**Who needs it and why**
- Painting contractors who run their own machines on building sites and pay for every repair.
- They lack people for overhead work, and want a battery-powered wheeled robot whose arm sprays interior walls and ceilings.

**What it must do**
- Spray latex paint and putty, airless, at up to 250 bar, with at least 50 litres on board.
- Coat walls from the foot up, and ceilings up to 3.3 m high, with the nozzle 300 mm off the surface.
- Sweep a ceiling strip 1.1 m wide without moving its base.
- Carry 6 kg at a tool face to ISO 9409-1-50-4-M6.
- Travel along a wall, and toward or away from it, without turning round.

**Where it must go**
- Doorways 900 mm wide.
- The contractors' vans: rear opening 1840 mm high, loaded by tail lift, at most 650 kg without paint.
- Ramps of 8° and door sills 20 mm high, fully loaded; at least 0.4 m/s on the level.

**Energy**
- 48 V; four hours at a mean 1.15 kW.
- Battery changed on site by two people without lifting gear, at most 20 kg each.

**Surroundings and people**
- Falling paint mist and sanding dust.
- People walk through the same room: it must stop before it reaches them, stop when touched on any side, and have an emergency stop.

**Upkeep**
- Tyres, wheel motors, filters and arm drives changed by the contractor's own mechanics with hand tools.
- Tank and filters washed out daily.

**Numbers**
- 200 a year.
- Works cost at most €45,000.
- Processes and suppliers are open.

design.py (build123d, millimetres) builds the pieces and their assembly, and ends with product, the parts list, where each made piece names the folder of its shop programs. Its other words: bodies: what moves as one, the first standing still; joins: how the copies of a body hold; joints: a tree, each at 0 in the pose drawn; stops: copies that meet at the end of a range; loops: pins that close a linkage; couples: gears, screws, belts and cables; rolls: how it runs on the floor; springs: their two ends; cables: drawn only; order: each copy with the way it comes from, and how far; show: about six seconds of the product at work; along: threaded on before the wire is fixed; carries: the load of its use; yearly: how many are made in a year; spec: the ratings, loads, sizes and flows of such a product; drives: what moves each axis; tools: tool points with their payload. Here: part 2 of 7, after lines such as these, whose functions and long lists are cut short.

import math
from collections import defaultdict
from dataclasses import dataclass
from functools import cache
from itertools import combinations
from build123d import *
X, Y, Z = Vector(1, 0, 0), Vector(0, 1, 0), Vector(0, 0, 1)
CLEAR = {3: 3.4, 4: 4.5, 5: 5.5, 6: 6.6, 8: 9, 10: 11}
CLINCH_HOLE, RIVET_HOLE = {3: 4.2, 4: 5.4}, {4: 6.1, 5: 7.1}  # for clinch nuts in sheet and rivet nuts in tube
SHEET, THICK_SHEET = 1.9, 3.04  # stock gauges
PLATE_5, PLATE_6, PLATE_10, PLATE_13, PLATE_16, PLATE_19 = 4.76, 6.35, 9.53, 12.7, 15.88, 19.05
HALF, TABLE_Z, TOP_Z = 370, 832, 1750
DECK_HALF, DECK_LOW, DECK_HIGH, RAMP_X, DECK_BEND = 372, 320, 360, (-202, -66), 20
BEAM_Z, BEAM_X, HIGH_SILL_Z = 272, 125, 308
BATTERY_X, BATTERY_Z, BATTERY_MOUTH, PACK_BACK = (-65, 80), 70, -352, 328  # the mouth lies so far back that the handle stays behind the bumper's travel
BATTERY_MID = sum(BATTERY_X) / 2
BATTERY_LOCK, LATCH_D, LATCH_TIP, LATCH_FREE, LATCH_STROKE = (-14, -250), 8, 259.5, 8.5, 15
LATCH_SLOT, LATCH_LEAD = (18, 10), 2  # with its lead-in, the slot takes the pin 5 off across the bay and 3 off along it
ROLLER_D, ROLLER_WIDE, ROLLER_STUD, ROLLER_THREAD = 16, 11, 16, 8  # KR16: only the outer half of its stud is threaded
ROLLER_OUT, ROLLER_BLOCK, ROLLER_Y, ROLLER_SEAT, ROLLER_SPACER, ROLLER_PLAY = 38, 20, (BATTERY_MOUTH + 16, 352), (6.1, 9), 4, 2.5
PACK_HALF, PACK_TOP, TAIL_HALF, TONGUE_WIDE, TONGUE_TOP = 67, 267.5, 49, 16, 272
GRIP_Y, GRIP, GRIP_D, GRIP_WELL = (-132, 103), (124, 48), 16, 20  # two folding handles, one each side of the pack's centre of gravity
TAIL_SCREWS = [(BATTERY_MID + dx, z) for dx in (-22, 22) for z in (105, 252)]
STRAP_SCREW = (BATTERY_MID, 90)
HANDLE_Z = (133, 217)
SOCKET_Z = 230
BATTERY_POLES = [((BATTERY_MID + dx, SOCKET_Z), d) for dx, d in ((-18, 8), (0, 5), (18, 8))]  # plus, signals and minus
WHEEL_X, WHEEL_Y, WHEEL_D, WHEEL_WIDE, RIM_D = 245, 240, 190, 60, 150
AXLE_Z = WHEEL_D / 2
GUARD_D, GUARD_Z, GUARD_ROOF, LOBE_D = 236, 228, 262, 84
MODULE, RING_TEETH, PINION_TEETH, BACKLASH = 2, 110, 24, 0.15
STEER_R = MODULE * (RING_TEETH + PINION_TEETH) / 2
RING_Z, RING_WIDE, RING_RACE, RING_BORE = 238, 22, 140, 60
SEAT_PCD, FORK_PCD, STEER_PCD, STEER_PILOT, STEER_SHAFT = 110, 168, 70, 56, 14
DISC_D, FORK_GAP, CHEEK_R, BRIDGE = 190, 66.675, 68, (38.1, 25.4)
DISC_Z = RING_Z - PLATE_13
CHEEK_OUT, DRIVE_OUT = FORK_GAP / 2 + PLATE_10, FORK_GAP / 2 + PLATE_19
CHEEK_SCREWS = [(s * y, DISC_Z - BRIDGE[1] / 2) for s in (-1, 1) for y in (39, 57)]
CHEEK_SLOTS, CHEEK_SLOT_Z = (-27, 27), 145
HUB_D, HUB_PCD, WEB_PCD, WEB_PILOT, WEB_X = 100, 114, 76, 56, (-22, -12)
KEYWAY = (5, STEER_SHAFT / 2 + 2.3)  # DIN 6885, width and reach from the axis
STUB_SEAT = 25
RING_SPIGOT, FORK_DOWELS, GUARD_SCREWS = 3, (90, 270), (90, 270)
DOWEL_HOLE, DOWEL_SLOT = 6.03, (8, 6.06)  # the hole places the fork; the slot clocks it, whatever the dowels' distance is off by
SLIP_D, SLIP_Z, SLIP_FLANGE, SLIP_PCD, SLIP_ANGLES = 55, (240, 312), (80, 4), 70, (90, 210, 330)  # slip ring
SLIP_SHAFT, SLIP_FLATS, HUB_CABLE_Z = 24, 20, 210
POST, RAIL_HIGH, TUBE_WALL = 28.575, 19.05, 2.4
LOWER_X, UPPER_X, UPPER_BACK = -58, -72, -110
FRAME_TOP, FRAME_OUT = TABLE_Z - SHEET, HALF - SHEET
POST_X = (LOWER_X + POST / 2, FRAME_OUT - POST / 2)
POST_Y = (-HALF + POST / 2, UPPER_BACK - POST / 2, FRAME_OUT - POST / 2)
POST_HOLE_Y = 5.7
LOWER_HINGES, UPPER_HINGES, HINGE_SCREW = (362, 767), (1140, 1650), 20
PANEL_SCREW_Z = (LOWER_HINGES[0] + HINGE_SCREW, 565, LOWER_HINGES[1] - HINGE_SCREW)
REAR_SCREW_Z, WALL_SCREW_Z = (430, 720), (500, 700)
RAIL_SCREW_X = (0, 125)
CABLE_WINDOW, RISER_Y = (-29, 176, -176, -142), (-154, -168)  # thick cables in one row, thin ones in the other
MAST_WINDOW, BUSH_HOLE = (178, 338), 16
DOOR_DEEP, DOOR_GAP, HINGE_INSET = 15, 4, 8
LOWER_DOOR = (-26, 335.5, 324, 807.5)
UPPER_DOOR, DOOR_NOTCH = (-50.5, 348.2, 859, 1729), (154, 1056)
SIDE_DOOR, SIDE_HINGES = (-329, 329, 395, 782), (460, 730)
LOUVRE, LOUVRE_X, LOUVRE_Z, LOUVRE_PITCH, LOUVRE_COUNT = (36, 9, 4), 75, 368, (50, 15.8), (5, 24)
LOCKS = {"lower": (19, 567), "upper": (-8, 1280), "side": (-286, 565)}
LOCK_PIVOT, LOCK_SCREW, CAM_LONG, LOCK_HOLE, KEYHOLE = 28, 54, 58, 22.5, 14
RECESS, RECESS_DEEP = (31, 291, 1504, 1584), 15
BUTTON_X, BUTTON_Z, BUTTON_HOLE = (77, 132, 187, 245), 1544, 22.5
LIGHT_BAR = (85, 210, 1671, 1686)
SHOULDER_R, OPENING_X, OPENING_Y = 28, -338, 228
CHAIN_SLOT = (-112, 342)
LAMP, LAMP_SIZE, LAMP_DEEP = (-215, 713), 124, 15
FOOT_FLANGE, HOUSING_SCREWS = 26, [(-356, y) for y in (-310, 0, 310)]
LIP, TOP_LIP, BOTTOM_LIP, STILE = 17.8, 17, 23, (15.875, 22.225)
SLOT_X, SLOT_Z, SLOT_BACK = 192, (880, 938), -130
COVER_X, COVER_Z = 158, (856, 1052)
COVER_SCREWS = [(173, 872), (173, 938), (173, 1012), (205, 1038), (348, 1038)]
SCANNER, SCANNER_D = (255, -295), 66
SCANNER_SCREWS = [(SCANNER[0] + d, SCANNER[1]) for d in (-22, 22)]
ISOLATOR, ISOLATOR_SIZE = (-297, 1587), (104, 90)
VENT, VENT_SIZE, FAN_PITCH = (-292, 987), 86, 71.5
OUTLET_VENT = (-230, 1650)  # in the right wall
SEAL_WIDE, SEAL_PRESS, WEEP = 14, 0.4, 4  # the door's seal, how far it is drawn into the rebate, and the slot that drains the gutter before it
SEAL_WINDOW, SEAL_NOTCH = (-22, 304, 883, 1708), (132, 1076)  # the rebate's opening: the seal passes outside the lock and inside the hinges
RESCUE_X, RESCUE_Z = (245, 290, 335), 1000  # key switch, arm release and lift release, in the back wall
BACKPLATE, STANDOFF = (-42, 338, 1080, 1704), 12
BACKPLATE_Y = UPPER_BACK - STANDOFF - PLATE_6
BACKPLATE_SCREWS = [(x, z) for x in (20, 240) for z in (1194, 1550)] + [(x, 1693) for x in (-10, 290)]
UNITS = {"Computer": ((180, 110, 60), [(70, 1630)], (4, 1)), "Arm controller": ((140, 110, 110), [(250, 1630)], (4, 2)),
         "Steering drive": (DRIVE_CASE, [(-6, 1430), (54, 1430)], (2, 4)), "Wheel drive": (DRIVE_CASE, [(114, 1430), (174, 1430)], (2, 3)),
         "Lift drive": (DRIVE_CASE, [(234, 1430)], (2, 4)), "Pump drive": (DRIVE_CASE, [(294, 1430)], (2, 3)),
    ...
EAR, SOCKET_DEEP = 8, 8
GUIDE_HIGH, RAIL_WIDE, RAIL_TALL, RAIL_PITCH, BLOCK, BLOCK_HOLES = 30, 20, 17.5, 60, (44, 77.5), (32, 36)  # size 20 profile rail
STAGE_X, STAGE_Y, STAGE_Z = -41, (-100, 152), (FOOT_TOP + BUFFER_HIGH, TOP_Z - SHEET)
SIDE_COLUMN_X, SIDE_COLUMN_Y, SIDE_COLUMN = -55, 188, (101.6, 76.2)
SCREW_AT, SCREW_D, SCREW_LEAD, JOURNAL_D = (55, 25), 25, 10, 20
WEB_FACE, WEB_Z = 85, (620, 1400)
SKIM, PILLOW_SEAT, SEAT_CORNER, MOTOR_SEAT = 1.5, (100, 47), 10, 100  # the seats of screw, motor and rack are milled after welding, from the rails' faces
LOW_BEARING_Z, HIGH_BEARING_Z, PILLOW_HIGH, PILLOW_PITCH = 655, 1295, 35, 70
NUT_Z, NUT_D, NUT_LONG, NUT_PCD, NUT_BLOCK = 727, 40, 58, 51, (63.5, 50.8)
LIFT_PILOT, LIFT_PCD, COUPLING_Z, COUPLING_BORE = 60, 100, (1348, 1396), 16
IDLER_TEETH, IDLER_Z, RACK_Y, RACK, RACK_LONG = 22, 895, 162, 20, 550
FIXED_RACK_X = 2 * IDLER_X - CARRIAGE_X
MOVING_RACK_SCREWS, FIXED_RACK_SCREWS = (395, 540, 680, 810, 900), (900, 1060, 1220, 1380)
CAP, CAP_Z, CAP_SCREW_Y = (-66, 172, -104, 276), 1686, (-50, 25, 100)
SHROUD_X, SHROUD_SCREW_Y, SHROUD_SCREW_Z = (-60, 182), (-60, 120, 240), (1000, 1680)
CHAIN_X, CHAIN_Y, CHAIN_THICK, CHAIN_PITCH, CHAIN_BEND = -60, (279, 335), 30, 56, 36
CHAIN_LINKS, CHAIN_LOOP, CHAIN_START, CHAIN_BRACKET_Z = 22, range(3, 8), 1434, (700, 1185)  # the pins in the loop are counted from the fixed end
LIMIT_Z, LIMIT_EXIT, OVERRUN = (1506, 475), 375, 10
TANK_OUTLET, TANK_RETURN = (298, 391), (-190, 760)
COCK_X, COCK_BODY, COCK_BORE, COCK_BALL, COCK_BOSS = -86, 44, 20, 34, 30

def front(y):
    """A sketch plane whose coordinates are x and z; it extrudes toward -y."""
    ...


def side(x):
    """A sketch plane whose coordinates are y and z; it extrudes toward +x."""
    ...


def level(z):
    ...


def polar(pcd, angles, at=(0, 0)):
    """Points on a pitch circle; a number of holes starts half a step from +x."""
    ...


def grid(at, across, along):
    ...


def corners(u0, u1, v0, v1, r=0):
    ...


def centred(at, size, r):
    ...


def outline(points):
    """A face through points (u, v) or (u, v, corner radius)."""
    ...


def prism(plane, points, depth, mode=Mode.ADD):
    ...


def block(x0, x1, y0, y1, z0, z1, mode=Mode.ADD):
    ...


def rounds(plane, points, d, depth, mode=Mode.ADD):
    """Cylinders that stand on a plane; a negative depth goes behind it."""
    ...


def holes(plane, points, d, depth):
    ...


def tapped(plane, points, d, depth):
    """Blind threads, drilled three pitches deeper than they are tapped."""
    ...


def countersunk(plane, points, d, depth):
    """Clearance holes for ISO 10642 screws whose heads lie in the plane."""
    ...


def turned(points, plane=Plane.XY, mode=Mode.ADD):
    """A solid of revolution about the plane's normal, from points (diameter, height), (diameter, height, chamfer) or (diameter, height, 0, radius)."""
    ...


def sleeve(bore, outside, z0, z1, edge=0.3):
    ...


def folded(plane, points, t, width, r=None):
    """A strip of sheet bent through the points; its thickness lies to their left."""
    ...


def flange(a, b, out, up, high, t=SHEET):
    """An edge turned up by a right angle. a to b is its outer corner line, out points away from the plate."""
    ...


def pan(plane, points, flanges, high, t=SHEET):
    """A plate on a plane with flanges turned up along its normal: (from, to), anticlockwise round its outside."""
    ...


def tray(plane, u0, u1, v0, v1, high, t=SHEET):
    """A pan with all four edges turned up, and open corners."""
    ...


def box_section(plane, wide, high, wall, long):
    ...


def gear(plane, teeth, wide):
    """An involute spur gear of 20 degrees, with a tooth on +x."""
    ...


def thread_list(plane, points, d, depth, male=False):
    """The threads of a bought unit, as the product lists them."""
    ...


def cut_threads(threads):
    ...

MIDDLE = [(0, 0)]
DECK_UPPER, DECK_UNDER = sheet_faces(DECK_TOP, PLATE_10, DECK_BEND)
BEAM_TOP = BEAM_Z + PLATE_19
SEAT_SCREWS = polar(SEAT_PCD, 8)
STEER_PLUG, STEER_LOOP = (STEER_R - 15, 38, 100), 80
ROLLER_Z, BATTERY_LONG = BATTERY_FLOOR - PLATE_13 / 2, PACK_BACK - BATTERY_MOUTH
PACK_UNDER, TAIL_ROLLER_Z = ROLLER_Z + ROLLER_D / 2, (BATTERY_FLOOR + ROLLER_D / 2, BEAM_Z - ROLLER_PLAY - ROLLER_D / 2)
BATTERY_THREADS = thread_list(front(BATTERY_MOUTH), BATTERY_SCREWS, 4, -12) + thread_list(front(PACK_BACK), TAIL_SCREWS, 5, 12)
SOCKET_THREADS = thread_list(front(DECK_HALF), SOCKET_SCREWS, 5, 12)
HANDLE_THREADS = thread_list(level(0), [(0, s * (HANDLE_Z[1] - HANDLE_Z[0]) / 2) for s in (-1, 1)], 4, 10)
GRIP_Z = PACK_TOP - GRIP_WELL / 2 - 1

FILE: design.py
@cache
def make_battery():
    """Its contacts are sunk, and its rear edges are bevelled to lead it in. Its 273 cells stand in two tiers, 113 x 630 x 152, with the protection board at their end."""
    (long, reach), (slot_x, slot_y), edge = GRIP, LATCH_SLOT, GRIP_D / 2 + 2
    with BuildPart() as battery:
        prism(front(BATTERY_MOUTH), corners(BATTERY_MID - PACK_HALF, BATTERY_MID + PACK_HALF, PACK_UNDER, PACK_TOP, 4), -BATTERY_LONG)
        for s in (-1, 1):
            x = BATTERY_MID + s * PACK_HALF
            prism(level(BATTERY_Z), [(x, PACK_BACK), (x - s * 8, PACK_BACK), (x, PACK_BACK - 20)], BEAM_Z - BATTERY_Z, Mode.SUBTRACT)
        holes(front(BATTERY_MOUTH), [(BATTERY_MID, z) for z in HANDLE_Z], 12, -5)
        mouth = [(-slot_y / 2 - LATCH_LEAD, PACK_TOP), (-slot_y / 2, PACK_TOP - LATCH_LEAD), (-slot_y / 2, LATCH_TIP - 2)]
        prism(side(BATTERY_LOCK[0] - slot_x / 2), [(BATTERY_LOCK[1] + y, z) for y, z in mouth + [(-y, z) for y, z in mouth[::-1]]], slot_x, Mode.SUBTRACT)
        for y in GRIP_Y:
            prism(level(PACK_TOP), corners(BATTERY_MID - edge, BATTERY_MID + reach + edge, y - long / 2 - GRIP_D / 2 - 0.2, y + long / 2 + GRIP_D / 2 + 0.2, 1), -GRIP_WELL, Mode.SUBTRACT)
            holes(front(y + long / 2 + GRIP_D), [(BATTERY_MID, GRIP_Z)], 6.06, long + 2 * GRIP_D)
        for at, d in BATTERY_POLES:
            holes(front(PACK_BACK), [at], d + 0.04, 18)
        cut_threads(BATTERY_THREADS)
    return battery.part


@cache
def make_carry_handle():
    """Folds into the pack's top; it turns about the y axis, and leaves a hand 108 x 49 when it stands."""
    long, reach = GRIP
    with BuildPart() as handle:
        rounds(front(long / 2), [(reach, 0)], GRIP_D, long)
        for s in (-1, 1):
            with BuildSketch(front(s * long / 2 + GRIP_D / 2)):
                with Locations((reach / 2, 0)):
                    SlotCenterToCenter(reach, GRIP_D + 1)
            extrude(amount=GRIP_D)
            rounds(front(s * long / 2), MIDDLE, 6, -s * (GRIP_D - 0.5))
    return handle.part


@cache
def make_battery_tail():
    """Carries four rollers. Its tongue passes the sill only the right way up, and meets the latch's pin before the pack can drop."""
    x, end = BATTERY_LOCK[0], ROLLER_Y[1] + ROLLER_D / 2 + 1
    with BuildPart() as tail:
        folded(level(PACK_UNDER + 0.3), [(BATTERY_MID + s * TAIL_HALF, y) for s, y in ((-1, end), (-1, PACK_BACK), (1, PACK_BACK), (1, end))], PLATE_5, PACK_TOP - PACK_UNDER - 0.3)
        fillet(tail.edges().filter_by(Axis.X).group_by(Axis.Y)[-1], 6)
        block(x - TONGUE_WIDE / 2, x + TONGUE_WIDE / 2, PACK_BACK, PACK_BACK + PLATE_5, PACK_TOP, TONGUE_TOP)
        prism(front(PACK_BACK), centred((BATTERY_MID, SOCKET_Z), (50, 20), 3), -PLATE_5, Mode.SUBTRACT)
        holes(front(PACK_BACK), TAIL_SCREWS, CLEAR[5], -PLATE_5)
        holes(side(BATTERY_MID - TAIL_HALF), [(ROLLER_Y[1], z) for z in TAIL_ROLLER_Z], ROLLER_SEAT[0], 2 * TAIL_HALF)
    return tail.part


@cache
def make_battery_latch():
    """z = 0 is the deck's face. Its own spring is left out"""
    with BuildPart() as latch:
        rounds(level(0), MIDDLE, 14, -40)
        rounds(level(0), MIDDLE, 16, -14)
        prism(level(0), polar(22, 6), 10)
        holes(level(10), MIDDLE, LATCH_D + 0.06, -50)
        holes(level(-10), MIDDLE, 11.1, LATCH_STROKE + 3)
    return latch.part


@cache
def make_latch_pin():
    with BuildPart() as pin:
        turned([(0, LATCH_TIP - DECK_LOW), (LATCH_D, LATCH_TIP - DECK_LOW, 1), (LATCH_D, -10), (11, -10), (11, -7), (LATCH_D, -7), (LATCH_D, 10), (16, 10), (16, 22), (30, 25), (30, 32, 2), (0, 32)])
    return pin.part


@cache
def make_earth_strap():
    """Drags on the floor, and leads the spray's static charge away."""
    (x, z), y = STRAP_SCREW, DECK_HALF + THICK_SHEET
    with BuildPart() as strap:
        folded(side(x - 12.5), [(y, z + 10), (y, 0), (y + 14, 0)], 3, 25, 8)
        holes(front(y), [STRAP_SCREW], CLEAR[4], -3)
    return strap.part


@cache
def make_battery_socket():
    with BuildPart() as socket:
        prism(front(DECK_HALF), corners(BATTERY_MID - 38, BATTERY_MID + 38, SOCKET_Z - 15, SOCKET_Z + 15, 3), DECK_HALF - PACK_BACK - 7)
        for (x, z), d in BATTERY_POLES:
            turned([(0, -7), (d, -7), (d, 16, d / 4), (0, 16)], Plane((x, PACK_BACK, z), X, -Y))
        cut_threads(SOCKET_THREADS)
    return socket.part


@cache
def make_bow_handle():
    half = (HANDLE_Z[1] - HANDLE_Z[0]) / 2
    with BuildPart() as handle:
        with BuildLine(Plane.YZ) as path:
            FilletPolyline((-half, 0), (-half, 22), (half, 22), (half, 0), radius=9)
        sweep(Pos(0, -half) * Face(Wire.make_circle(4)), path.line)
        cut_threads(HANDLE_THREADS)
    return handle.part


@cache
def make_thumb_screw():
    with BuildPart() as screw:
        turned([(0, -12), (4, -12, 0.4), (4, 0), (8, 0), (8, 6), (16, 6, 0.4), (16, 9.5, 0.4), (0, 9.5)])
    return screw.part


# ---------------------------------------------------------------- wheel module; its fixed part is drawn with the steering motor on +x

STEER_AT = (STEER_R, 0)
STEER_SCREWS = polar(STEER_PCD, (-90, 0, 90), STEER_AT)
RING_POCKET, PINION_TOP, PINION_ROOF = MODULE * (RING_TEETH + 4), RING_Z + RING_WIDE, GUARD_ROOF + 5
SHAFT_END_THREAD = thread_list(level(PINION_TOP - 1), MIDDLE, 5, -12)
INNER_RING_THREADS = thread_list(level(GUARD_ROOF + RING_SPIGOT), SEAT_SCREWS, 8, -22) + thread_list(level(GUARD_ROOF + RING_SPIGOT), polar(SEAT_PCD, GUARD_SCREWS), 5, -12)
GEAR_RING_THREADS = thread_list(level(RING_Z), polar(FORK_PCD, 8), 8, 18)
HUB_SCREWS, WEB_SCREWS = polar(HUB_PCD, range(0, 360, 60), (0, AXLE_Z)), polar(WEB_PCD, 6)
HUB_THREADS = thread_list(side(WEB_X[1]), polar(WEB_PCD, 6, (0, AXLE_Z)), 8, 12)


@cache
def make_guard():
    """The seats of slewing ring and motor are cut in one set-up, and set the gears' centre distance."""
    with BuildPart() as guard:
        with BuildSketch(level(GUARD_Z)) as section:
            Circle(GUARD_D / 2)
            with Locations((STEER_R / 2, 0)):
                SlotCenterToCenter(STEER_R, LOBE_D)
            fillet([v for v in section.vertices() if abs(abs(v.Y) - LOBE_D / 2) < 0.01 and v.X < STEER_R - 1], 12)
        extrude(amount=BEAM_Z - GUARD_Z)
        holes(level(GUARD_Z), MIDDLE, RING_POCKET, GUARD_ROOF - GUARD_Z)
        holes(level(GUARD_Z), [STEER_AT], STEER_PILOT, PINION_ROOF - GUARD_Z)
        holes(level(GUARD_ROOF), MIDDLE, RING_RACE + 0.04, RING_SPIGOT)
        holes(level(GUARD_ROOF), MIDDLE, RING_BORE, BEAM_Z - GUARD_ROOF)
        countersunk(level(BEAM_Z), polar(SEAT_PCD, GUARD_SCREWS), 5, GUARD_ROOF - BEAM_Z)
        holes(level(GUARD_ROOF), SEAT_SCREWS, CLEAR[8], BEAM_Z - GUARD_ROOF)
        tapped(level(GUARD_Z), STEER_SCREWS, 5, 14)
    return guard.part


@cache
def make_slewing_inner():
    with BuildPart() as ring:
        turned(sleeve(RING_BORE, RING_RACE, RING_Z + 2, GUARD_ROOF + RING_SPIGOT, 0.5))
        cut_threads(INNER_RING_THREADS)
    return ring.part


@cache
def make_slewing_gear():
    with BuildPart() as ring:
        gear(level(RING_Z), RING_TEETH, RING_WIDE)
        holes(level(RING_Z), MIDDLE, RING_RACE + 0.1, RING_WIDE)
        holes(level(RING_Z), polar(FORK_PCD, FORK_DOWELS), 6, 8)
        cut_threads(GEAR_RING_THREADS)
    return ring.part


@cache
def make_slip_ring():
    with BuildPart() as ring:
        turned([(0, SLIP_Z[0]), (SLIP_D, SLIP_Z[0], 1), (SLIP_D, SLIP_Z[1], 1), (0, SLIP_Z[1])])
        rounds(level(BEAM_TOP), MIDDLE, *SLIP_FLANGE)
        holes(level(BEAM_TOP), polar(SLIP_PCD, SLIP_ANGLES), CLEAR[4], SLIP_FLANGE[1])
        holes(level(SLIP_Z[0]), MIDDLE, SLIP_SHAFT + 0.1, 40)
    return ring.part


@cache
def make_slip_rotor():
    low = HUB_CABLE_Z - 8
    with BuildPart() as rotor:
        turned([(0, low), (SLIP_SHAFT, low, 1), (SLIP_SHAFT, SLIP_Z[0] + 39.9), (0, SLIP_Z[0] + 39.9)])
        for s in (-1, 1):
            block(-SLIP_SHAFT, SLIP_SHAFT, s * SLIP_FLATS / 2, s * SLIP_SHAFT, low, RING_Z, Mode.SUBTRACT)
    return rotor.part


@cache
def make_steer_motor():
    with BuildPart() as motor:
        rounds(level(GUARD_Z), [STEER_AT], LOBE_D - 2, -8)
        block(0, STEER_R - 32, -50, 50, 0, GUARD_Z, Mode.SUBTRACT)
        rounds(level(GUARD_Z), [STEER_AT], STEER_PILOT - 0.03, 4)
        rounds(level(GUARD_Z - 8), [STEER_AT], 58, -62)
        prism(level(158), corners(STEER_R - 30, STEER_R + 30, -30, 30, 6), -22)
        prism(level(136), corners(STEER_R - 29, STEER_R + 29, -29, 29, 11), -74)
        prism(level(62), corners(STEER_R - 30, STEER_R + 30, -30, 30, 8), -24)
        for turn in range(0, 360, 90):  # cooling flutes, and the heads of the tie screws
            face = Plane(Pos(*STEER_AT, 62) * Rot(0, 0, turn))
            for y in (-12, 12):
                prism(face, centred((29, y), (3, 4), 0), 74, Mode.SUBTRACT)
            rounds(face, [(24, 24)], 6, 99)
        turned(sleeve(56, 60, 188, 189.5), Plane((*STEER_AT, 0)), Mode.SUBTRACT)  # the seam between the gear's stages
        block(STEER_PLUG[0] - 9, STEER_PLUG[0] + 9, -STEER_PLUG[1], STEER_PLUG[1], 44, STEER_PLUG[2] + 12)
        holes(level(GUARD_Z + 4), [STEER_AT], 20.1, -30)
        holes(level(GUARD_Z), STEER_SCREWS, CLEAR[5], -8)
    return motor.part


@cache
def make_steer_shaft():
    with BuildPart() as shaft:
        turned([(0, GUARD_Z - 25.9), (20, GUARD_Z - 25.9), (20, RING_Z), (STEER_SHAFT - 0.03, RING_Z), (STEER_SHAFT - 0.03, PINION_TOP - 1, 0.5), (0, PINION_TOP - 1)])
        block(0, KEYWAY[1] - 0.3, 0.02 - KEYWAY[0] / 2, KEYWAY[0] / 2 - 0.02, RING_Z + 2, PINION_TOP - 3)
        cut_threads(SHAFT_END_THREAD)
    return shaft.part


@cache
def make_pinion():
    with BuildPart() as pinion:
        gear(level(0), PINION_TEETH, RING_WIDE)
        holes(level(0), MIDDLE, STEER_SHAFT, RING_WIDE)
        block(0, KEYWAY[1], -KEYWAY[0] / 2, KEYWAY[0] / 2, 0, RING_WIDE, Mode.SUBTRACT)
    return pinion.part


@cache
def make_fork_disc():
    with BuildPart() as disc:
        rounds(level(DISC_Z), MIDDLE, DISC_D, PLATE_13)
        with BuildSketch(level(DISC_Z)):  # its flats turn the slip ring
            Circle(SLIP_SHAFT / 2 + 1)
            Rectangle(DISC_D, SLIP_FLATS + 0.2, mode=Mode.INTERSECT)
        extrude(amount=PLATE_13, mode=Mode.SUBTRACT)
        holes(level(DISC_Z), polar(FORK_PCD, FORK_DOWELS[:1]), DOWEL_HOLE, PLATE_13)
        with BuildSketch(level(DISC_Z)):
            with Locations(*polar(FORK_PCD, FORK_DOWELS[1:])):
                SlotOverall(*DOWEL_SLOT, rotation=FORK_DOWELS[1])
        extrude(amount=PLATE_13, mode=Mode.SUBTRACT)
        holes(level(DISC_Z), polar(FORK_PCD, 8), CLEAR[8], PLATE_13)
    return disc.part


@cache
def make_fork_bridge():
    """Drawn about the middle of its threads."""
    with BuildPart() as bridge:
        prism(side(-FORK_GAP / 2), corners(-BRIDGE[0] / 2, BRIDGE[0] / 2, -BRIDGE[1] / 2, BRIDGE[1] / 2), FORK_GAP)
        for s in (-1, 1):
            tapped(side(s * FORK_GAP / 2), [(-9, 0), (9, 0)], 6, -16 * s)
    return bridge.part


def cheek_blank(thick):
    with BuildSketch(side(0)) as cheek:
        with Locations((0, AXLE_Z)):
            Circle(CHEEK_R)
            Rectangle(2 * CHEEK_R, DISC_Z - AXLE_Z, align=(Align.CENTER, Align.MIN))
    extrude(cheek.sketch, thick)


@cache
def make_drive_cheek():
    with BuildPart() as cheek:
        cheek_blank(PLATE_19)
        holes(side(0), [(0, AXLE_Z)], HUB_D, PLATE_19)
        holes(side(0), HUB_SCREWS, 6, PLATE_19)
        holes(side(0), [(0, HUB_CABLE_Z)], BUSH_HOLE, PLATE_19)
    return cheek.part


@cache
def make_plain_cheek():
    with BuildPart() as cheek:
        cheek_blank(PLATE_10)
        holes(side(0), [(0, AXLE_Z)], STUB_SEAT, PLATE_10)
        with BuildSketch(side(0)):
            with Locations(*[(y, CHEEK_SLOT_Z) for y in CHEEK_SLOTS]):
                SlotOverall(62, 15, rotation=90)
        extrude(amount=PLATE_10, mode=Mode.SUBTRACT)
        countersunk(side(0), CHEEK_SCREWS, 6, PLATE_10)
    return cheek.part


@cache
def make_stub():
    """z = 0 is the cheek's inner face."""
    collar = FORK_GAP / 2 - WHEEL_WIDE / 2
    with BuildPart() as stub:
        turned([(0, -PLATE_10), (STUB_SEAT + 0.04, -PLATE_10, 0.5), (STUB_SEAT + 0.04, 0), (28, 0), (28, collar), (19.99, collar), (19.99, collar + 14, 0.8), (0, collar + 14)])
    return stub.part


@cache
def make_wheel():
    """z runs along the axle, toward the drive."""
    half = WHEEL_WIDE / 2
    with BuildPart() as wheel:
        turned([(WEB_PILOT, WEB_X[0], 0.5), (130, WEB_X[0]), (130, -half, 1), (RIM_D, -half, 1), (RIM_D, half, 1), (130, half, 1), (130, WEB_X[1]), (WEB_PILOT, WEB_X[1], 0.5)])
        holes(level(WEB_X[0]), WEB_SCREWS, CLEAR[8], WEB_X[1] - WEB_X[0])
    return wheel.part


@cache
def make_idler_hub():
    """Carries a wheel that isn't driven, on two bearings 6204."""
    half, body, seat = WHEEL_WIDE / 2, WEB_PILOT - 0.04, 46.98
    with BuildPart() as hub:
        turned([(seat, -half, 0.5), (body, -half, 0.5), (body, WEB_X[1]), (94, WEB_X[1], 0.5), (94, 0, 0.5), (body, 0), (body, half, 0.5), (seat, half, 0.5),
                (seat, half - 14), (41, half - 14), (41, 14 - half), (seat, 14 - half)])
        holes(level(WEB_X[1]), WEB_SCREWS, 8, -WEB_X[1])
    return hub.part


@cache
def make_tyre():
    half = WHEEL_WIDE / 2
    with BuildPart() as tyre:
        with BuildSketch(Plane.XZ):
            add(outline([(RIM_D / 2, 1 - half), (WHEEL_D / 2 - 0.5, 1.5 - half, 5), (WHEEL_D / 2, 0), (WHEEL_D / 2 - 0.5, half - 1.5, 5), (RIM_D / 2, half - 1)]))
        revolve(axis=Axis.Z)
    return tyre.part


@cache
def make_hub_motor():
    axle = [(0, AXLE_Z)]
    with BuildPart() as motor:
        rounds(side(0.1), axle, HUB_D - 0.04, DRIVE_OUT - 0.1)
        rounds(side(DRIVE_OUT), axle, 126, 8)
        prism(side(DRIVE_OUT + 8), corners(-40, 40, AXLE_Z - 40, AXLE_Z + 40, 14), 54)
        rounds(side(DRIVE_OUT + 62), axle, 78, 11)
        rounds(side(DRIVE_OUT + 73), axle, 62, 7)
        prism(side(DRIVE_OUT + 22), corners(-18, 18, AXLE_Z + 38, AXLE_Z + 60, 3), 40)
        rounds(side(DRIVE_OUT + 62), polar(70, 4, *axle), 6, 3)  # the brake cover's screws
        rounds(side(DRIVE_OUT + 62), [(y, AXLE_Z + 50) for y in (-9, 9)], 13, 10)  # capped plugs
        prism(side(DRIVE_OUT + 73), corners(-5, 5, AXLE_Z + 28, AXLE_Z + 64, 3), 5)  # the brake's hand release, drawn in one with the case
        holes(side(0), axle, 50.1, 20)
        holes(side(DRIVE_OUT), HUB_SCREWS, CLEAR[6], 8)
    return motor.part


@cache
def make_hub_flange():
    with BuildPart() as hub:
        turned([(0, WEB_X[1] - 3), (WEB_PILOT - 0.04, WEB_X[1] - 3, 0.5), (WEB_PILOT - 0.04, WEB_X[1]), (94, WEB_X[1], 0.5), (94, 0), (50, 0), (50, 19.9), (0, 19.9)], Plane((0, 0, AXLE_Z), Y, X))
        cut_threads(HUB_THREADS)
    return hub.part


# ---------------------------------------------------------------- lower cabinet

RAIL_Z = FRAME_TOP - RAIL_HIGH / 2
POST_FACE = POST_X[1] - POST / 2  # the face that the lower door's hinges lie on
TABLE_SCREWS = [(x, y) for x in RAIL_SCREW_X for y in POST_Y[:2]]
SHROUD_BACK_SCREWS = [(x, POST_Y[2]) for x in RAIL_SCREW_X]
SHROUD_SIDE_SCREWS = [(SHROUD_X[1] + 15, y) for y in SHROUD_SCREW_Y]
STOP_Z, STOP_DEEP = {"lower": PANEL_SCREW_Z[1], "upper": 1150, "side": 700}, DOOR_DEEP + 5


@cache
def make_post(rear):
    with BuildPart() as post:
        box_section(level(DECK_LOW), POST, POST, TUBE_WALL, FRAME_TOP - DECK_LOW)
        heights = sorted({*PANEL_SCREW_Z, *(z + s * HINGE_SCREW for z in LOWER_HINGES for s in (-1, 1))})
        holes(side(-POST / 2), [(POST_HOLE_Y, z) for z in heights], RIVET_HOLE[4], POST)
        holes(side(-POST / 2), [(POST_HOLE_Y, z) for z in WALL_SCREW_Z], CLEAR[4], POST)
        if rear:
            holes(front(POST / 2), [(0, z) for z in REAR_SCREW_Z], RIVET_HOLE[4], TUBE_WALL)
    return post.part


@cache
def make_rail(long, screws=()):
    """A top rail along x from 0."""
    with BuildPart() as rail:
        box_section(side(0), POST, RAIL_HIGH, TUBE_WALL, long)
        if screws:
            holes(level(RAIL_HIGH / 2), [(x, 0) for x in screws], RIVET_HOLE[5], -TUBE_WALL)
    return rail.part


def make_cross_rail():
    start = POST_X[0] + POST / 2
    return make_rail(POST_FACE - start, tuple(x - start for x in RAIL_SCREW_X))


def make_short_rail():
    return make_rail(POST_Y[1] - POST_Y[0] - POST)


def make_long_rail():
    return make_rail(POST_Y[2] - POST_Y[1] - POST)


SIDE_PANEL_SCREWS = [(y + POST_HOLE_Y, z) for y in POST_Y for z in PANEL_SCREW_Z]
REAR_PANEL_SCREWS = [(x, z) for x in POST_X for z in REAR_SCREW_Z]


@cache
def make_side_panel():
    with BuildPart() as panel:
        prism(side(FRAME_OUT), corners(-HALF, HALF, DECK_LOW + 1, FRAME_TOP, 2), SHEET)
        holes(side(FRAME_OUT), SIDE_PANEL_SCREWS, CLEAR[4], SHEET)
    return panel.part


@cache
def make_rear_panel():
    with BuildPart() as panel:
        prism(front(HALF), corners(LOWER_X, FRAME_OUT, DECK_LOW + 1, FRAME_TOP, 2), SHEET)
        holes(front(HALF), REAR_PANEL_SCREWS, CLEAR[4], SHEET)
    return panel.part

@cache
def make_table():
    with BuildPart() as table:
        prism(level(FRAME_TOP), [(LOWER_X, -HALF), (HALF, -HALF, 2), (HALF, HALF, 2), (LOWER_X, HALF), (LOWER_X, MAST_WINDOW[1]), (MAST_WINDOW[0], MAST_WINDOW[1], 5),
                                 (MAST_WINDOW[0], UPPER_BACK, 2), (LOWER_X, UPPER_BACK)], SHEET)
        prism(level(FRAME_TOP), corners(*CABLE_WINDOW, 10), SHEET, Mode.SUBTRACT)
        holes(level(FRAME_TOP), [SCANNER], 60, SHEET)
        holes(level(FRAME_TOP), TABLE_SCREWS + SHROUD_BACK_SCREWS, CLEAR[5], SHEET)
        holes(level(FRAME_TOP), SHROUD_SIDE_SCREWS, CLINCH_HOLE[4], SHEET)
    return table.part


# ---------------------------------------------------------------- doors and their fittings

def lock_screws(at):
    return [(at[0], at[1] + s * LOCK_SCREW) for s in (-1, 1)]


def lock_holes(plane, at, depth):
    """A keyhole that the lock's cam passes, and the holes of two clinch nuts for its plate."""
    pivot = (at[0], at[1] + LOCK_PIVOT)
    holes(plane, [pivot], LOCK_HOLE, depth)
    prism(plane, corners(at[0] - KEYHOLE / 2, at[0] + KEYHOLE / 2, pivot[1] - CAM_LONG - 3, pivot[1], 2), depth, Mode.SUBTRACT)
    holes(plane, lock_screws(at), CLINCH_HOLE[3], depth)


DOOR_PLANE = Plane((0, -HALF, 0), -X, Y)  # seen from inside: its first coordinate is -x
BEND, STOP = 2 * SHEET, 2 * SHEET + 0.5
LOWER_HINGE_X, UPPER_HINGE_X = LOWER_DOOR[1] - HINGE_INSET, UPPER_DOOR[1] - HINGE_INSET
HINGE_LEAF_SCREWS = [(-11, s * 22) for s in (-1, 1)]
LOUVRES = [(LOUVRE_X + LOUVRE_PITCH[0] * a, LOUVRE_Z + LOUVRE_PITCH[1] * b) for a in range(LOUVRE_COUNT[0]) for b in range(LOUVRE_COUNT[1])]


@cache
def louvre_hood(drop):
    """One louvre's outer shape, or with a drop its hollow; z is outward, and it opens toward -y."""
    long, wide, high = LOUVRE
    with BuildPart() as hood:
        prism(front(wide / 2), [(-long / 2, -drop), (long / 2, -drop), (long / 2 - high, high - drop), (high - long / 2, high - drop)], wide)
        prism(side(-long / 2), [(-wide / 2, -drop), (wide / 2, -drop), (-wide / 2, high - drop)], long, Mode.INTERSECT)
    return hood.part


@cache
def make_lower_door():
    x0, x1, z0, z1 = LOWER_DOOR
    u0, u1 = -x1, -x0
    with BuildPart() as door:
        pan(DOOR_PLANE, corners(u0 + BEND, u1 - BEND, z0 + BEND, z1 - BEND), [((u0 + 20, z0), (u1 - STOP, z0)), ((u1, z0 + STOP), (u1, z1 - STOP)), ((u1 - STOP, z1), (u0 + 20, z1)),
                                                                             ((u0, LOWER_HINGES[1] - 36), (u0, LOWER_HINGES[0] + 36))], DOOR_DEEP)
        lock_holes(front(-HALF), LOCKS["lower"], -SHEET)
        holes(front(-HALF), [(LOWER_HINGE_X + x, z + dz) for z in LOWER_HINGES for x, dz in HINGE_LEAF_SCREWS], CLEAR[4], -SHEET)
        places = [front(-HALF) * Pos(u, v) for u, v in LOUVRES]
        add([place * louvre_hood(0) for place in places])
        add([place * louvre_hood(SHEET) for place in places], mode=Mode.SUBTRACT)
    return door.part


LIGHT_SCREWS = [(sum(LIGHT_BAR[:2]) / 2 + s * 50, sum(LIGHT_BAR[2:]) / 2) for s in (-1, 1)]
LIGHT_THREADS = thread_list(front(-HALF), LIGHT_SCREWS, 3, 5)


@cache
def make_upper_door():
    x0, x1, z0, z1 = UPPER_DOOR
    u0, u1, un, zn = -x1, -x0, -DOOR_NOTCH[0], DOOR_NOTCH[1]
    with BuildPart() as door:
        pan(DOOR_PLANE, [(u0 + 1, zn), (un, zn, 2), (un, z0 + BEND), (u1 - BEND, z0 + BEND), (u1 - BEND, z1 - BEND), (u0 + BEND, z1 - BEND), (u0 + BEND, zn + 20), (u0 + 1, zn + 20)],
            [((un + 0.5, z0), (u1 - STOP, z0)), ((u1, z0 + STOP), (u1, z1 - STOP)), ((u1 - STOP, z1), (u0 + 20, z1)), ((u0, UPPER_HINGES[1] - 36), (u0, UPPER_HINGES[0] + 36))], DOOR_DEEP)
        lock_holes(front(-HALF), LOCKS["upper"], -SHEET)
        prism(front(-HALF), corners(*RECESS, 2), -SHEET, Mode.SUBTRACT)
        holes(front(-HALF), LIGHT_SCREWS, CLEAR[3], -SHEET)
        holes(front(-HALF), [(sum(LIGHT_BAR[:2]) / 2, LIGHT_SCREWS[0][1])], 7, -SHEET)
    return door.part


PANEL_Y = -HALF + RECESS_DEEP


@cache
def make_button_panel():
    with BuildPart() as panel:
        tray(front(PANEL_Y + SHEET), RECESS[0] - SHEET, RECESS[1] + SHEET, RECESS[2] - SHEET, RECESS[3] + SHEET, RECESS_DEEP)
        holes(front(PANEL_Y), [(x, BUTTON_Z) for x in BUTTON_X], BUTTON_HOLE, -SHEET)
    return panel.part


SIDE_HINGE_Y, SIDE_HINGE_SCREWS = SIDE_DOOR[1] + DOOR_GAP / 2, [(18, -14), (18, 14)]
SIDE_HINGE_NUTS = {s: [(SIDE_HINGE_Y + s * y, z + dz) for z in SIDE_HINGES for y, dz in SIDE_HINGE_SCREWS] for s in (-1, 1)}  # in the door and in the housing


@cache
def make_side_door():
    with BuildPart() as door:
        tray(side(-HALF), *SIDE_DOOR, DOOR_DEEP)
        lock_holes(side(-HALF), LOCKS["side"], SHEET)
        holes(side(-HALF), SIDE_HINGE_NUTS[-1], CLINCH_HOLE[4], SHEET)
    return door.part


HINGE_WALL = HINGE_INSET + DOOR_GAP
HINGE_WALL_SCREWS = [(HALF - HINGE_INSET + POST_Y[0] + POST_HOLE_Y, s * HINGE_SCREW) for s in (-1, 1)]
LEAF_THREADS = thread_list(front(SHEET - HINGE_INSET), HINGE_LEAF_SCREWS, 4, -6.5)
WELD_HINGE_THREADS = thread_list(side(HINGE_WALL), HINGE_WALL_SCREWS, 4, -3)


@cache
def make_door_leaf(screwed):
    """The moving half of a concealed hinge; its pin is the z axis."""
    with BuildPart() as leaf:
        for s in (-1, 1):
            rounds(level(s * 12), MIDDLE, 10, s * 18)
            block(-17, 0, SHEET - HINGE_INSET, 0.4, s * 12, s * 30)
        block(-17, -6, SHEET - HINGE_INSET, 0.4, -12, 12)
        rounds(level(-12), MIDDLE, 5, 24)
        if screwed:
            cut_threads(LEAF_THREADS)
    return leaf.part


@cache
def make_frame_leaf(screwed):
    with BuildPart() as leaf:
        rounds(level(-11.9), MIDDLE, 10, 23.8)
        prism(level(-11.9), [(-2, 0), (3, 0), (3, 13), (HINGE_WALL, 13), (HINGE_WALL, 18), (-2, 18)], 23.8)
        block(HINGE_WALL - 3, HINGE_WALL, 7, 18, -27, 27)
        holes(level(-12), MIDDLE, 5.06, 24)
        holes(side(HINGE_WALL), HINGE_WALL_SCREWS, CLEAR[4] if screwed else 4, -3)
    return leaf.part


@cache
def make_butt_leaf(moving):
    """Half an outside hinge; its pin is the z axis, and it lies on x = 6."""
    s = -1 if moving else 1
    with BuildPart() as leaf:
        block(2, 6, s * 6, s * 25, -23, 23)
        for z0, z1 in ((-23, -8), (8, 23)) if moving else ((-7.9, 7.9),):
            rounds(level(z0), MIDDLE, 11, z1 - z0)
            block(2, 5.5, 0, s * 7, z0, z1)
        rounds(level(-8), MIDDLE, 5 if moving else 5.06, 16, Mode.ADD if moving else Mode.SUBTRACT)
        holes(side(2), [(s * y, z) for y, z in SIDE_HINGE_SCREWS], CLEAR[4], 4)
    return leaf.part


@cache
def make_lock_plate():
    """z is outward from the door's face; the handle turns about the origin."""
    with BuildPart() as plate:
        with BuildSketch():
            with Locations((0, -LOCK_PIVOT)):
                SlotOverall(126, 28, rotation=90)
        extrude(amount=5)
        rounds(level(0), MIDDLE, 22, -22)
        holes(level(5), MIDDLE, 10.06, -27)
        countersunk(level(5), [(0, s * LOCK_SCREW - LOCK_PIVOT) for s in (-1, 1)], 3, -5)
    return plate.part


@cache
def make_lock_handle():
    with BuildPart() as handle:
        with BuildSketch(level(5.1)):
            with Locations((0, -LOCK_PIVOT)):
                SlotOverall(94, 20, rotation=90)
        extrude(amount=10)
        fillet(handle.faces().sort_by(Axis.Z)[-1].edges(), 4)
        block(-3.5, 3.5, -3.5, 3.5, 5.1, 12, Mode.SUBTRACT)
    return handle.part


@cache
def make_lock_cam():
    with BuildPart() as cam:
        block(-3.5, 3.5, -3.5, 3.5, 5.1, 12)
        rounds(level(5.1), MIDDLE, 10, -POST - 8.2)
        rounds(level(-22.1), MIDDLE, 14, -POST + 19)
        prism(level(-POST), corners(-CAM_LONG, 6, -6, 6, 3), -3.1)
        for s in (-1, 1):  # ramps that draw the door in
            prism(side(-CAM_LONG), [(s * 2, -POST), (s * 6, -POST), (s * 6, -POST - 1.8)], CAM_LONG / 2, Mode.SUBTRACT)
    return cam.part


@cache
def make_door_stop():
    """z is out from the frame's face. The shut door presses 1.5 into it, about 30 N, which keeps the lock's cam tight whatever the frame is off."""
    with BuildPart() as stop:
        prism(level(0), corners(-6.5, 6.5, -15, 15, 1), 12)
        holes(level(0), MIDDLE, CLEAR[4], 12)
        holes(level(12), MIDDLE, 7.6, -5)
    return stop.part


@cache
def make_stile(long, screws, d):
    """A flat bar behind a door's opening, along z from 0; its holes run along x."""
    with BuildPart() as stile:
        prism(level(0), corners(0, STILE[0], 0, STILE[1], 1.5), long)
        holes(side(0), screws, d, STILE[0])
    return stile.part


REBATE_Y = -HALF + POST - SHEET  # the lock's cam bears on the rebate's back
STILE_Y, STILE_Z = REBATE_Y - STILE[1], (COVER_Z[1] + 10, TOP_Z - 24)


def make_strike_stile():
    return make_stile(STILE_Z[1] - STILE_Z[0], ((STOP_DEEP - HALF - STILE_Y, STOP_Z["upper"] - STILE_Z[0]),), 4)


@cache
def make_side_stile():
    """As deep as a post, so that the same lock draws the door onto its stop."""
    face = front(SIDE_DOOR[0] - DOOR_GAP)
    with BuildPart() as stile:
        prism(face, corners(SHEET - HALF, POST - HALF, *SIDE_DOOR[2:], 2), PLATE_16)
        holes(face, [(STOP_DEEP - HALF, STOP_Z["side"])], 4, PLATE_16)
    return stile.part


UPPER_HINGE_SCREWS = [(POST_Y[0] + POST_HOLE_Y, z + s * HINGE_SCREW) for z in UPPER_HINGES for s in (-1, 1)]


def make_hinge_stile():
    return make_stile(STILE_Z[1] - STILE_Z[0], tuple((y - STILE_Y, z - STILE_Z[0]) for y, z in UPPER_HINGE_SCREWS), CLEAR[4])


# ---------------------------------------------------------------- low housing

HOUSING_LINE = [(LOWER_X, TABLE_Z), (-HALF, TABLE_Z, SHOULDER_R - SHEET), (-HALF, DECK_HIGH), (-HALF + FOOT_FLANGE, DECK_HIGH)]
LAMP_SCREWS = grid(LAMP, 90, 90)
LAMP_THREADS = thread_list(front(-HALF), LAMP_SCREWS, 4, 8)


@cache
def make_housing():
    with BuildPart() as housing:
        folded(front(FRAME_OUT), HOUSING_LINE, SHEET, 2 * FRAME_OUT)
        prism(side(-HALF), corners(*(v + s * DOOR_GAP for v, s in zip(SIDE_DOOR, (-1, 1, -1, 1))), 3), SHEET, Mode.SUBTRACT)
        prism(level(FRAME_TOP), [(0, -OPENING_Y), (OPENING_X, -OPENING_Y, 5), (OPENING_X, OPENING_Y, 5), (CHAIN_SLOT[0], OPENING_Y, 5), (CHAIN_SLOT[0], CHAIN_SLOT[1], 5), (0, CHAIN_SLOT[1])], SHEET, Mode.SUBTRACT)
        holes(level(DECK_HIGH), HOUSING_SCREWS, CLEAR[5], SHEET)
        holes(side(-HALF), SIDE_HINGE_NUTS[1], CLINCH_HOLE[4], SHEET)
    return housing.part


@cache
def make_housing_wall(s):
    """s is -1 on the button side and 1 at the back."""
    edge = LOWER_X - BEND
    with BuildPart() as wall:
        prism(front(s * HALF), [(edge, TABLE_Z), (-HALF, TABLE_Z, SHOULDER_R), (-HALF, DECK_HIGH), DECK_UPPER[2], (RAMP_X[1], DECK_LOW + 0.6), (edge, DECK_LOW + 0.6)], s * SHEET)
        flange((LOWER_X, s * HALF, WALL_SCREW_Z[0] - 25), (LOWER_X, s * HALF, FRAME_TOP - 1), X, -s * Y, POST - (2 if s > 0 else 0))
        holes(side(LOWER_X), [(POST_Y[s + 1] + POST_HOLE_Y, z) for z in WALL_SCREW_Z], CLINCH_HOLE[4], -SHEET)
        if s < 0:
            holes(front(-HALF), LAMP_SCREWS, CLEAR[4], -SHEET)
            holes(front(-HALF), [LAMP], 12, -SHEET)
        else:
            holes(front(HALF), [(COCK_X, TANK_OUTLET[1])], 20, SHEET)
    return wall.part


@cache
def make_lamp():
    with BuildPart() as lamp:
        prism(front(-HALF), corners(LAMP[0] - LAMP_SIZE / 2, LAMP[0] + LAMP_SIZE / 2, LAMP[1] - LAMP_SIZE / 2, LAMP[1] + LAMP_SIZE / 2, 5), LAMP_DEEP)
        cut_threads(LAMP_THREADS)
    return lamp.part


# ---------------------------------------------------------------- upper cabinet

ISOLATOR_SCREWS, FAN_SCREWS, OUTLET_SCREWS = grid(ISOLATOR, 68, 68), grid(VENT, FAN_PITCH, FAN_PITCH), grid(OUTLET_VENT, FAN_PITCH, FAN_PITCH)
ISOLATOR_THREADS, VENT_THREADS = thread_list(side(UPPER_X), ISOLATOR_SCREWS, 4, -5.5), thread_list(side(UPPER_X), FAN_SCREWS, 4, -8)
SCANNER_THREADS = thread_list(level(TABLE_Z + SHEET), SCANNER_SCREWS, 4, 10)
SHROUD_FRONT_SCREWS = [(SHROUD_X[1] + 15, z) for z in SHROUD_SCREW_Z]
UPPER_IN = (UPPER_X + SHEET, FRAME_OUT, UPPER_BACK - SHEET)
FAN_BACK = UPPER_IN[0] + 25


@cache
def make_cabinet_shell():
    with BuildPart() as shell:
        folded(level(TABLE_Z), [(HALF - LIP, -HALF), (HALF, -HALF), (HALF, UPPER_BACK), (UPPER_X, UPPER_BACK), (UPPER_X, -HALF), (UPPER_X + LIP, -HALF)], SHEET, TOP_Z - TABLE_Z)
        block(0, HALF, -HALF, -HALF + STOP, TABLE_Z, COVER_Z[1] + 1, Mode.SUBTRACT)
        prism(side(FRAME_OUT), corners(-HALF - 10, SLOT_BACK, *SLOT_Z, 2), SHEET, Mode.SUBTRACT)
        holes(side(UPPER_X), ISOLATOR_SCREWS + FAN_SCREWS, CLEAR[4], SHEET)
        holes(side(UPPER_X), [ISOLATOR], 56, SHEET)
        holes(side(UPPER_X), [VENT], 76, SHEET)
        holes(side(FRAME_OUT), UPPER_HINGE_SCREWS + OUTLET_SCREWS, CLEAR[4], SHEET)
        holes(side(FRAME_OUT), [OUTLET_VENT], 76, SHEET)
        holes(front(UPPER_BACK), [(x, RESCUE_Z) for x in RESCUE_X], BUTTON_HOLE, SHEET)
        holes(front(UPPER_BACK), BACKPLATE_SCREWS, 7.1, SHEET)
        holes(front(UPPER_BACK), SHROUD_FRONT_SCREWS, CLINCH_HOLE[4], SHEET)
    return shell.part


def cabinet_plate(z, right):
    """The outline of roof and floor, inside the shell."""
    return [(UPPER_IN[0], -HALF + BEND), (right, -HALF + BEND), (right, UPPER_IN[2], SHEET), (UPPER_IN[0], UPPER_IN[2], SHEET)]


@cache
def make_cabinet_floor():
    with BuildPart() as floor:
        pan(level(TABLE_Z), cabinet_plate(TABLE_Z, UPPER_IN[1]), [((UPPER_X + LIP + WEEP, -HALF), (FRAME_OUT, -HALF))], BOTTOM_LIP)
        prism(level(TABLE_Z), corners(*CABLE_WINDOW, 10), SHEET, Mode.SUBTRACT)
        holes(level(TABLE_Z), TABLE_SCREWS, CLEAR[5], SHEET)
        holes(level(TABLE_Z), SCANNER_SCREWS, CLEAR[4], SHEET)
    return floor.part


@cache
def make_cabinet_roof():
    with BuildPart() as roof:
        prism(level(TOP_Z), cabinet_plate(TOP_Z, UPPER_IN[1]), -SHEET)
        flange((UPPER_X + LIP, -HALF, TOP_Z), (HALF - LIP, -HALF, TOP_Z), -Y, -Z, TOP_LIP)
    return roof.part


@cache
def make_scanner_bay():
    """Shuts the scanner's slot off from the cabinet; the weld fills the notch for the shell's corner."""
    with BuildPart() as bay:
        folded(front(UPPER_IN[2]), [(SLOT_X, TABLE_Z + SHEET), (SLOT_X, SLOT_Z[1] + SHEET), (FRAME_OUT, SLOT_Z[1] + SHEET)], SHEET, UPPER_IN[2] + HALF - BEND)
        prism(level(SLOT_Z[1]), [(FRAME_OUT - 2, UPPER_IN[2]), (FRAME_OUT, UPPER_IN[2]), (FRAME_OUT, UPPER_IN[2] - 2)], 2 * BEND, Mode.SUBTRACT)
        holes(side(SLOT_X - 5), [(SCANNER[1], TABLE_Z + 30)], BUSH_HOLE, 10)
    return bay.part


def seal_line(out, r):
    """The rebate's opening, or a line that runs round it at a distance."""
    (x0, x1, z0, z1), (x, z) = SEAL_WINDOW, SEAL_NOTCH
    return [(x0 - out, z0 - out, r), (x + out, z0 - out, r), (x + out, z - out, r), (x1 + out, z - out, r), (x1 + out, z1 + out, r), (x0 - out, z1 + out, r)]


@cache
def make_door_rebate():
    """A frame behind the door, welded to walls, floor, roof and scanner bay. What runs in at the door's edge stays in front of it."""
    left, low, x, z = UPPER_IN[0], TABLE_Z + SHEET, SLOT_X - SHEET, SLOT_Z[1] + 2 * SHEET
    with BuildPart() as rebate:
        prism(front(REBATE_Y), [(left, low), (x, low), (x, z, BEND), (FRAME_OUT, z), (FRAME_OUT, TOP_Z - SHEET), (left, TOP_Z - SHEET)], -SHEET)
        prism(front(REBATE_Y), seal_line(0, 5), -SHEET, Mode.SUBTRACT)
    return rebate.part


@cache
def make_door_seal():
    """Bonded to the door's inside. It is 31 high when free, so the shut door squeezes it by 6, with 40 N a metre and 50 N at the lock. Drawn as it sits and without its hollow"""
    inside, high = front(SHEET - HALF), REBATE_Y + HALF - SHEET + SEAL_PRESS
    with BuildPart() as seal:
        prism(inside, seal_line(1 + SEAL_WIDE, 8), -high)
        prism(inside, seal_line(1, 5), -high, Mode.SUBTRACT)
    return seal.part


@cache
def make_bay_grommet():
    """Closes round the scanner's two leads."""
    with BuildPart() as grommet:
        turned([(0, 2), (BUSH_HOLE + 5, 2, 0.5), (BUSH_HOLE + 5, 0), (BUSH_HOLE + 1.2, 0), (BUSH_HOLE + 1.2, -5, 1), (0, -5)])
        holes(level(2), [(-3, 0), (3, 0)], 5, -7)
    return grommet.part


@cache
def make_scanner_cover():
    with BuildPart() as cover:
        prism(front(SHEET - HALF), [(COVER_X, COVER_Z[0]), (HALF, COVER_Z[0]), (HALF, SLOT_Z[0]), (SLOT_X, SLOT_Z[0], 2), (SLOT_X, SLOT_Z[1], 2), (HALF, SLOT_Z[1]), (HALF, COVER_Z[1]), (COVER_X, COVER_Z[1], 2)], SHEET)
        holes(front(SHEET - HALF), COVER_SCREWS, CLEAR[3], SHEET)
    return cover.part


@cache
def make_cover_backing():
    low, edge = TABLE_Z + 2 * BEND, SLOT_X + SHEET
    with BuildPart() as backing:
        prism(front(BEND - HALF), [(COVER_X, low), (edge, low), (edge, SLOT_Z[1], 2), (FRAME_OUT, SLOT_Z[1]), (FRAME_OUT, COVER_Z[1]), (COVER_X, COVER_Z[1], 2)], SHEET)
        holes(front(BEND - HALF), COVER_SCREWS, CLINCH_HOLE[3], SHEET)
    return backing.part


@cache
def make_scanner():
    with BuildPart() as scanner:
        prism(level(TABLE_Z + SHEET), corners(SCANNER[0] - 36, SCANNER[0] + 36, SCANNER[1] - 36, SCANNER[1] + 36, 6), SLOT_Z[0] - TABLE_Z + 2)
        turned([(0, 0), (SCANNER_D - 6, 0), (SCANNER_D, 31, 3), (0, 31)], Plane((*SCANNER, SLOT_Z[0] + 3)))
        cut_threads(SCANNER_THREADS)
    return scanner.part


@cache
def make_isolator():
    y, z = ISOLATOR
    with BuildPart() as switch:
        prism(side(UPPER_X), corners(y - ISOLATOR_SIZE[0] / 2, y + ISOLATOR_SIZE[0] / 2, z - ISOLATOR_SIZE[1] / 2, z + ISOLATOR_SIZE[1] / 2, 5), -7)
        rounds(side(UPPER_X - 7), grid(ISOLATOR, *(size - 16 for size in ISOLATOR_SIZE)), 7, -1.2)  # the plate's screws
        rounds(side(UPPER_X - 7), [ISOLATOR], 62, -10)
        rounds(side(UPPER_X - 17), [ISOLATOR], 42, -22)
        prism(front(y + 13), [(UPPER_X - 37, z + 20), (UPPER_X - 60, z + 20, 5), (UPPER_X - 60, z - 96, 4), (UPPER_X - 44, z - 96, 4), (UPPER_X - 37, z - 20)], 26)
        rounds(side(UPPER_X), [ISOLATOR], 54, 70)
        cut_threads(ISOLATOR_THREADS)
    return switch.part


@cache
def make_vent():
    y, z = VENT
    with BuildPart() as vent:
        prism(side(UPPER_X), corners(y - VENT_SIZE / 2, y + VENT_SIZE / 2, z - VENT_SIZE / 2, z + VENT_SIZE / 2, 5), -8)
        for k in range(-3, 4):
            block(UPPER_X - 8, UPPER_X, y - 30, y + 30, z + 9 * k - 2.5, z + 9 * k + 2.5, Mode.SUBTRACT)
        cut_threads(VENT_THREADS)
    return vent.part


@cache
def make_fan():
    y, z = VENT
    with BuildPart() as fan:
        prism(side(UPPER_IN[0]), corners(y - 40, y + 40, z - 40, z + 40, 4), 25)
        holes(side(UPPER_IN[0]), [VENT], 76, 25)
        rounds(side(UPPER_IN[0]), [VENT], 32, 25)
        block(UPPER_IN[0], UPPER_IN[0] + 3, y - 39, y + 39, z - 2, z + 2)
        holes(side(UPPER_IN[0]), FAN_SCREWS, CLEAR[4], 25)
    return fan.part


@cache
def make_finger_guard():
    with BuildPart() as guard:
        with BuildSketch(side(FAN_BACK)):
            with Locations(VENT):
                for d in range(80, 10, -16):
                    Circle(d / 2)
                    Circle(d / 2 - 1.6, mode=Mode.SUBTRACT)
                for turn in (-45, 45):
                    Rectangle(FAN_PITCH * math.sqrt(2), 3, rotation=turn)
            with Locations(*FAN_SCREWS):
                Circle(4.2)
        extrude(amount=1.6)
        holes(side(FAN_BACK), FAN_SCREWS, CLEAR[4], 1.6)
    return guard.part


RISERS = []  # place and diameter of each cable that leaves the cabinet


@cache
def make_edge_grommet():
    """Shuts the window in the cabinet's floor and in the table, and closes round each cable."""
    window = lambda out: corners(*(v + s * out for v, s in zip(CABLE_WINDOW, (-1, 1, -1, 1))), 10 + out)
    with BuildPart() as grommet:
        prism(level(TABLE_Z + SHEET), window(3), 2)
        prism(level(TABLE_Z + SHEET), window(0.1), -BEND)
        for at, d in RISERS:
            holes(level(FRAME_TOP), [at], d, BEND + 2)
    return grommet.part


@cache
def make_button(head, high):
    """A 22 mm panel button; z is out from the panel."""
    with BuildPart() as button:
        turned([(0, -42), (20, -42), (20, -12), (22, -12), (22, 0), (29, 0), (29, 7), (head, 7), (head, high - 3), (0.7 * head, high), (0, high + 1)])
    return button.part


@cache
def make_light_bar():
    with BuildPart() as bar:
        prism(front(-HALF), corners(*LIGHT_BAR, 2), 6)
        cut_threads(LIGHT_THREADS)
    return bar.part


def unit_screws(name, at=(0, 0)):
    return [(at[0], at[1] + s * (UNITS[name][0][1] / 2 + EAR)) for s in (-1, 1)]


@cache
def make_backplate():
    """Carries the units, and spreads the heat of the drives."""
    with BuildPart() as plate:
        prism(front(BACKPLATE_Y), corners(*BACKPLATE, 4), -PLATE_6)
        holes(front(BACKPLATE_Y), BACKPLATE_SCREWS, CLEAR[5], -PLATE_6)
        holes(front(BACKPLATE_Y), [point for name, (_, places, _) in UNITS.items() for at in places for point in unit_screws(name, at)], 4, -PLATE_6)
    return plate.part


def unit_sockets(name):
    """From left to right, the lowest row first."""
    (wide, high, _), _, (columns, rows) = UNITS[name]
    return [((a + 0.5) * wide / columns - wide / 2, 12 - high / 2 + b * (high - 24) / max(rows - 1, 1)) for b in range(rows) for a in range(columns)]


@cache
def make_unit(name):
    """A bought control unit with an ear above and below; z is out from the backplate."""
    wide, high, deep = UNITS[name][0]
    with BuildPart() as unit:
        prism(level(0), corners(-wide / 2, wide / 2, -high / 2, high / 2, 3), deep)
        prism(level(0), corners(-9, 9, -high / 2 - 2 * EAR, high / 2 + 2 * EAR, 3), 3)
        holes(level(0), unit_screws(name), CLEAR[4], 3)
        for x, y in unit_sockets(name):
            block(x - 8, x + 8, y - 8, y + 8, deep, deep + SOCKET_DEEP)
    return unit.part


# ---------------------------------------------------------------- lift

STAGE_BACK = STAGE_X + PLATE_19
MOTOR_PLATE_TOP = WEB_Z[1] + PLATE_16 - SKIM
PILLOWS = [(SCREW_AT[1], z + PILLOW_HIGH / 2) for z in (LOW_BEARING_Z, HIGH_BEARING_Z)]
PILLOW_SCREWS = [point for at in PILLOWS for point in grid(at, PILLOW_PITCH, 18)]
RACK_SEAT_BACK, RACK_SEAT_Y = FIXED_RACK_X - SKIM + PLATE_19, (SIDE_COLUMN_Y - 25.4, SIDE_COLUMN_Y - 3)
RACK_SEAT_SCREWS = [(RACK_Y + RACK / 2, z) for z in FIXED_RACK_SCREWS]
LIFT_SCREWS = polar(LIFT_PCD, 4, SCREW_AT)
NUT_SCREWS, NUT_BLOCK_SCREWS = polar(NUT_PCD, (65, 115, 245, 295), SCREW_AT), grid((SCREW_AT[1], NUT_Z + NUT_BLOCK[1] / 2), 40, 28)
BLOCK_THREADS = thread_list(side(-GUIDE_HIGH), grid((0, 0), *BLOCK_HOLES), 5, 8)
NUT_THREADS = thread_list(level(0), MIDDLE, 20, 11)
LIMIT_Y, HOOD = SIDE_COLUMN_Y + 50, (SIDE_COLUMN_Y, SIDE_COLUMN_Y + 75, 1532, CAP_Z - 2)
LIMIT_SCREWS = [(LIMIT_Y, z + dz) for z in LIMIT_Z for dz in (-14, 14)]
HOOD_SCREWS = [(sum(HOOD[:2]) / 2, z) for z in (1560, 1610)]
CHAIN_MID = sum(CHAIN_Y) / 2
CHAIN_BACK = CHAIN_X + CHAIN_THICK + CHAIN_PITCH * sum(math.sin(math.radians(CHAIN_BEND * k)) for k in range(len(CHAIN_LOOP)))
LINKS = [Pos(CHAIN_BACK - CHAIN_THICK / 2, CHAIN_MID, CHAIN_START)]
for pin in range(1, CHAIN_LINKS):
    LINKS.append(LINKS[-1] * Pos(0, 0, CHAIN_PITCH) * Rot(0, -CHAIN_BEND * (pin in CHAIN_LOOP), 0))
LINK_SCREWS = [(s * 15, CHAIN_PITCH / 2) for s in (-1, 1)]
CHAIN_SCREWS = [[(CHAIN_MID + y, round((link * Pos(0, 0, z)).position.Z)) for y, z in LINK_SCREWS] for link in (LINKS[-1], LINKS[0])]
CHAIN_THREADS = thread_list(side(CHAIN_THICK / 2), LINK_SCREWS, 5, -5)
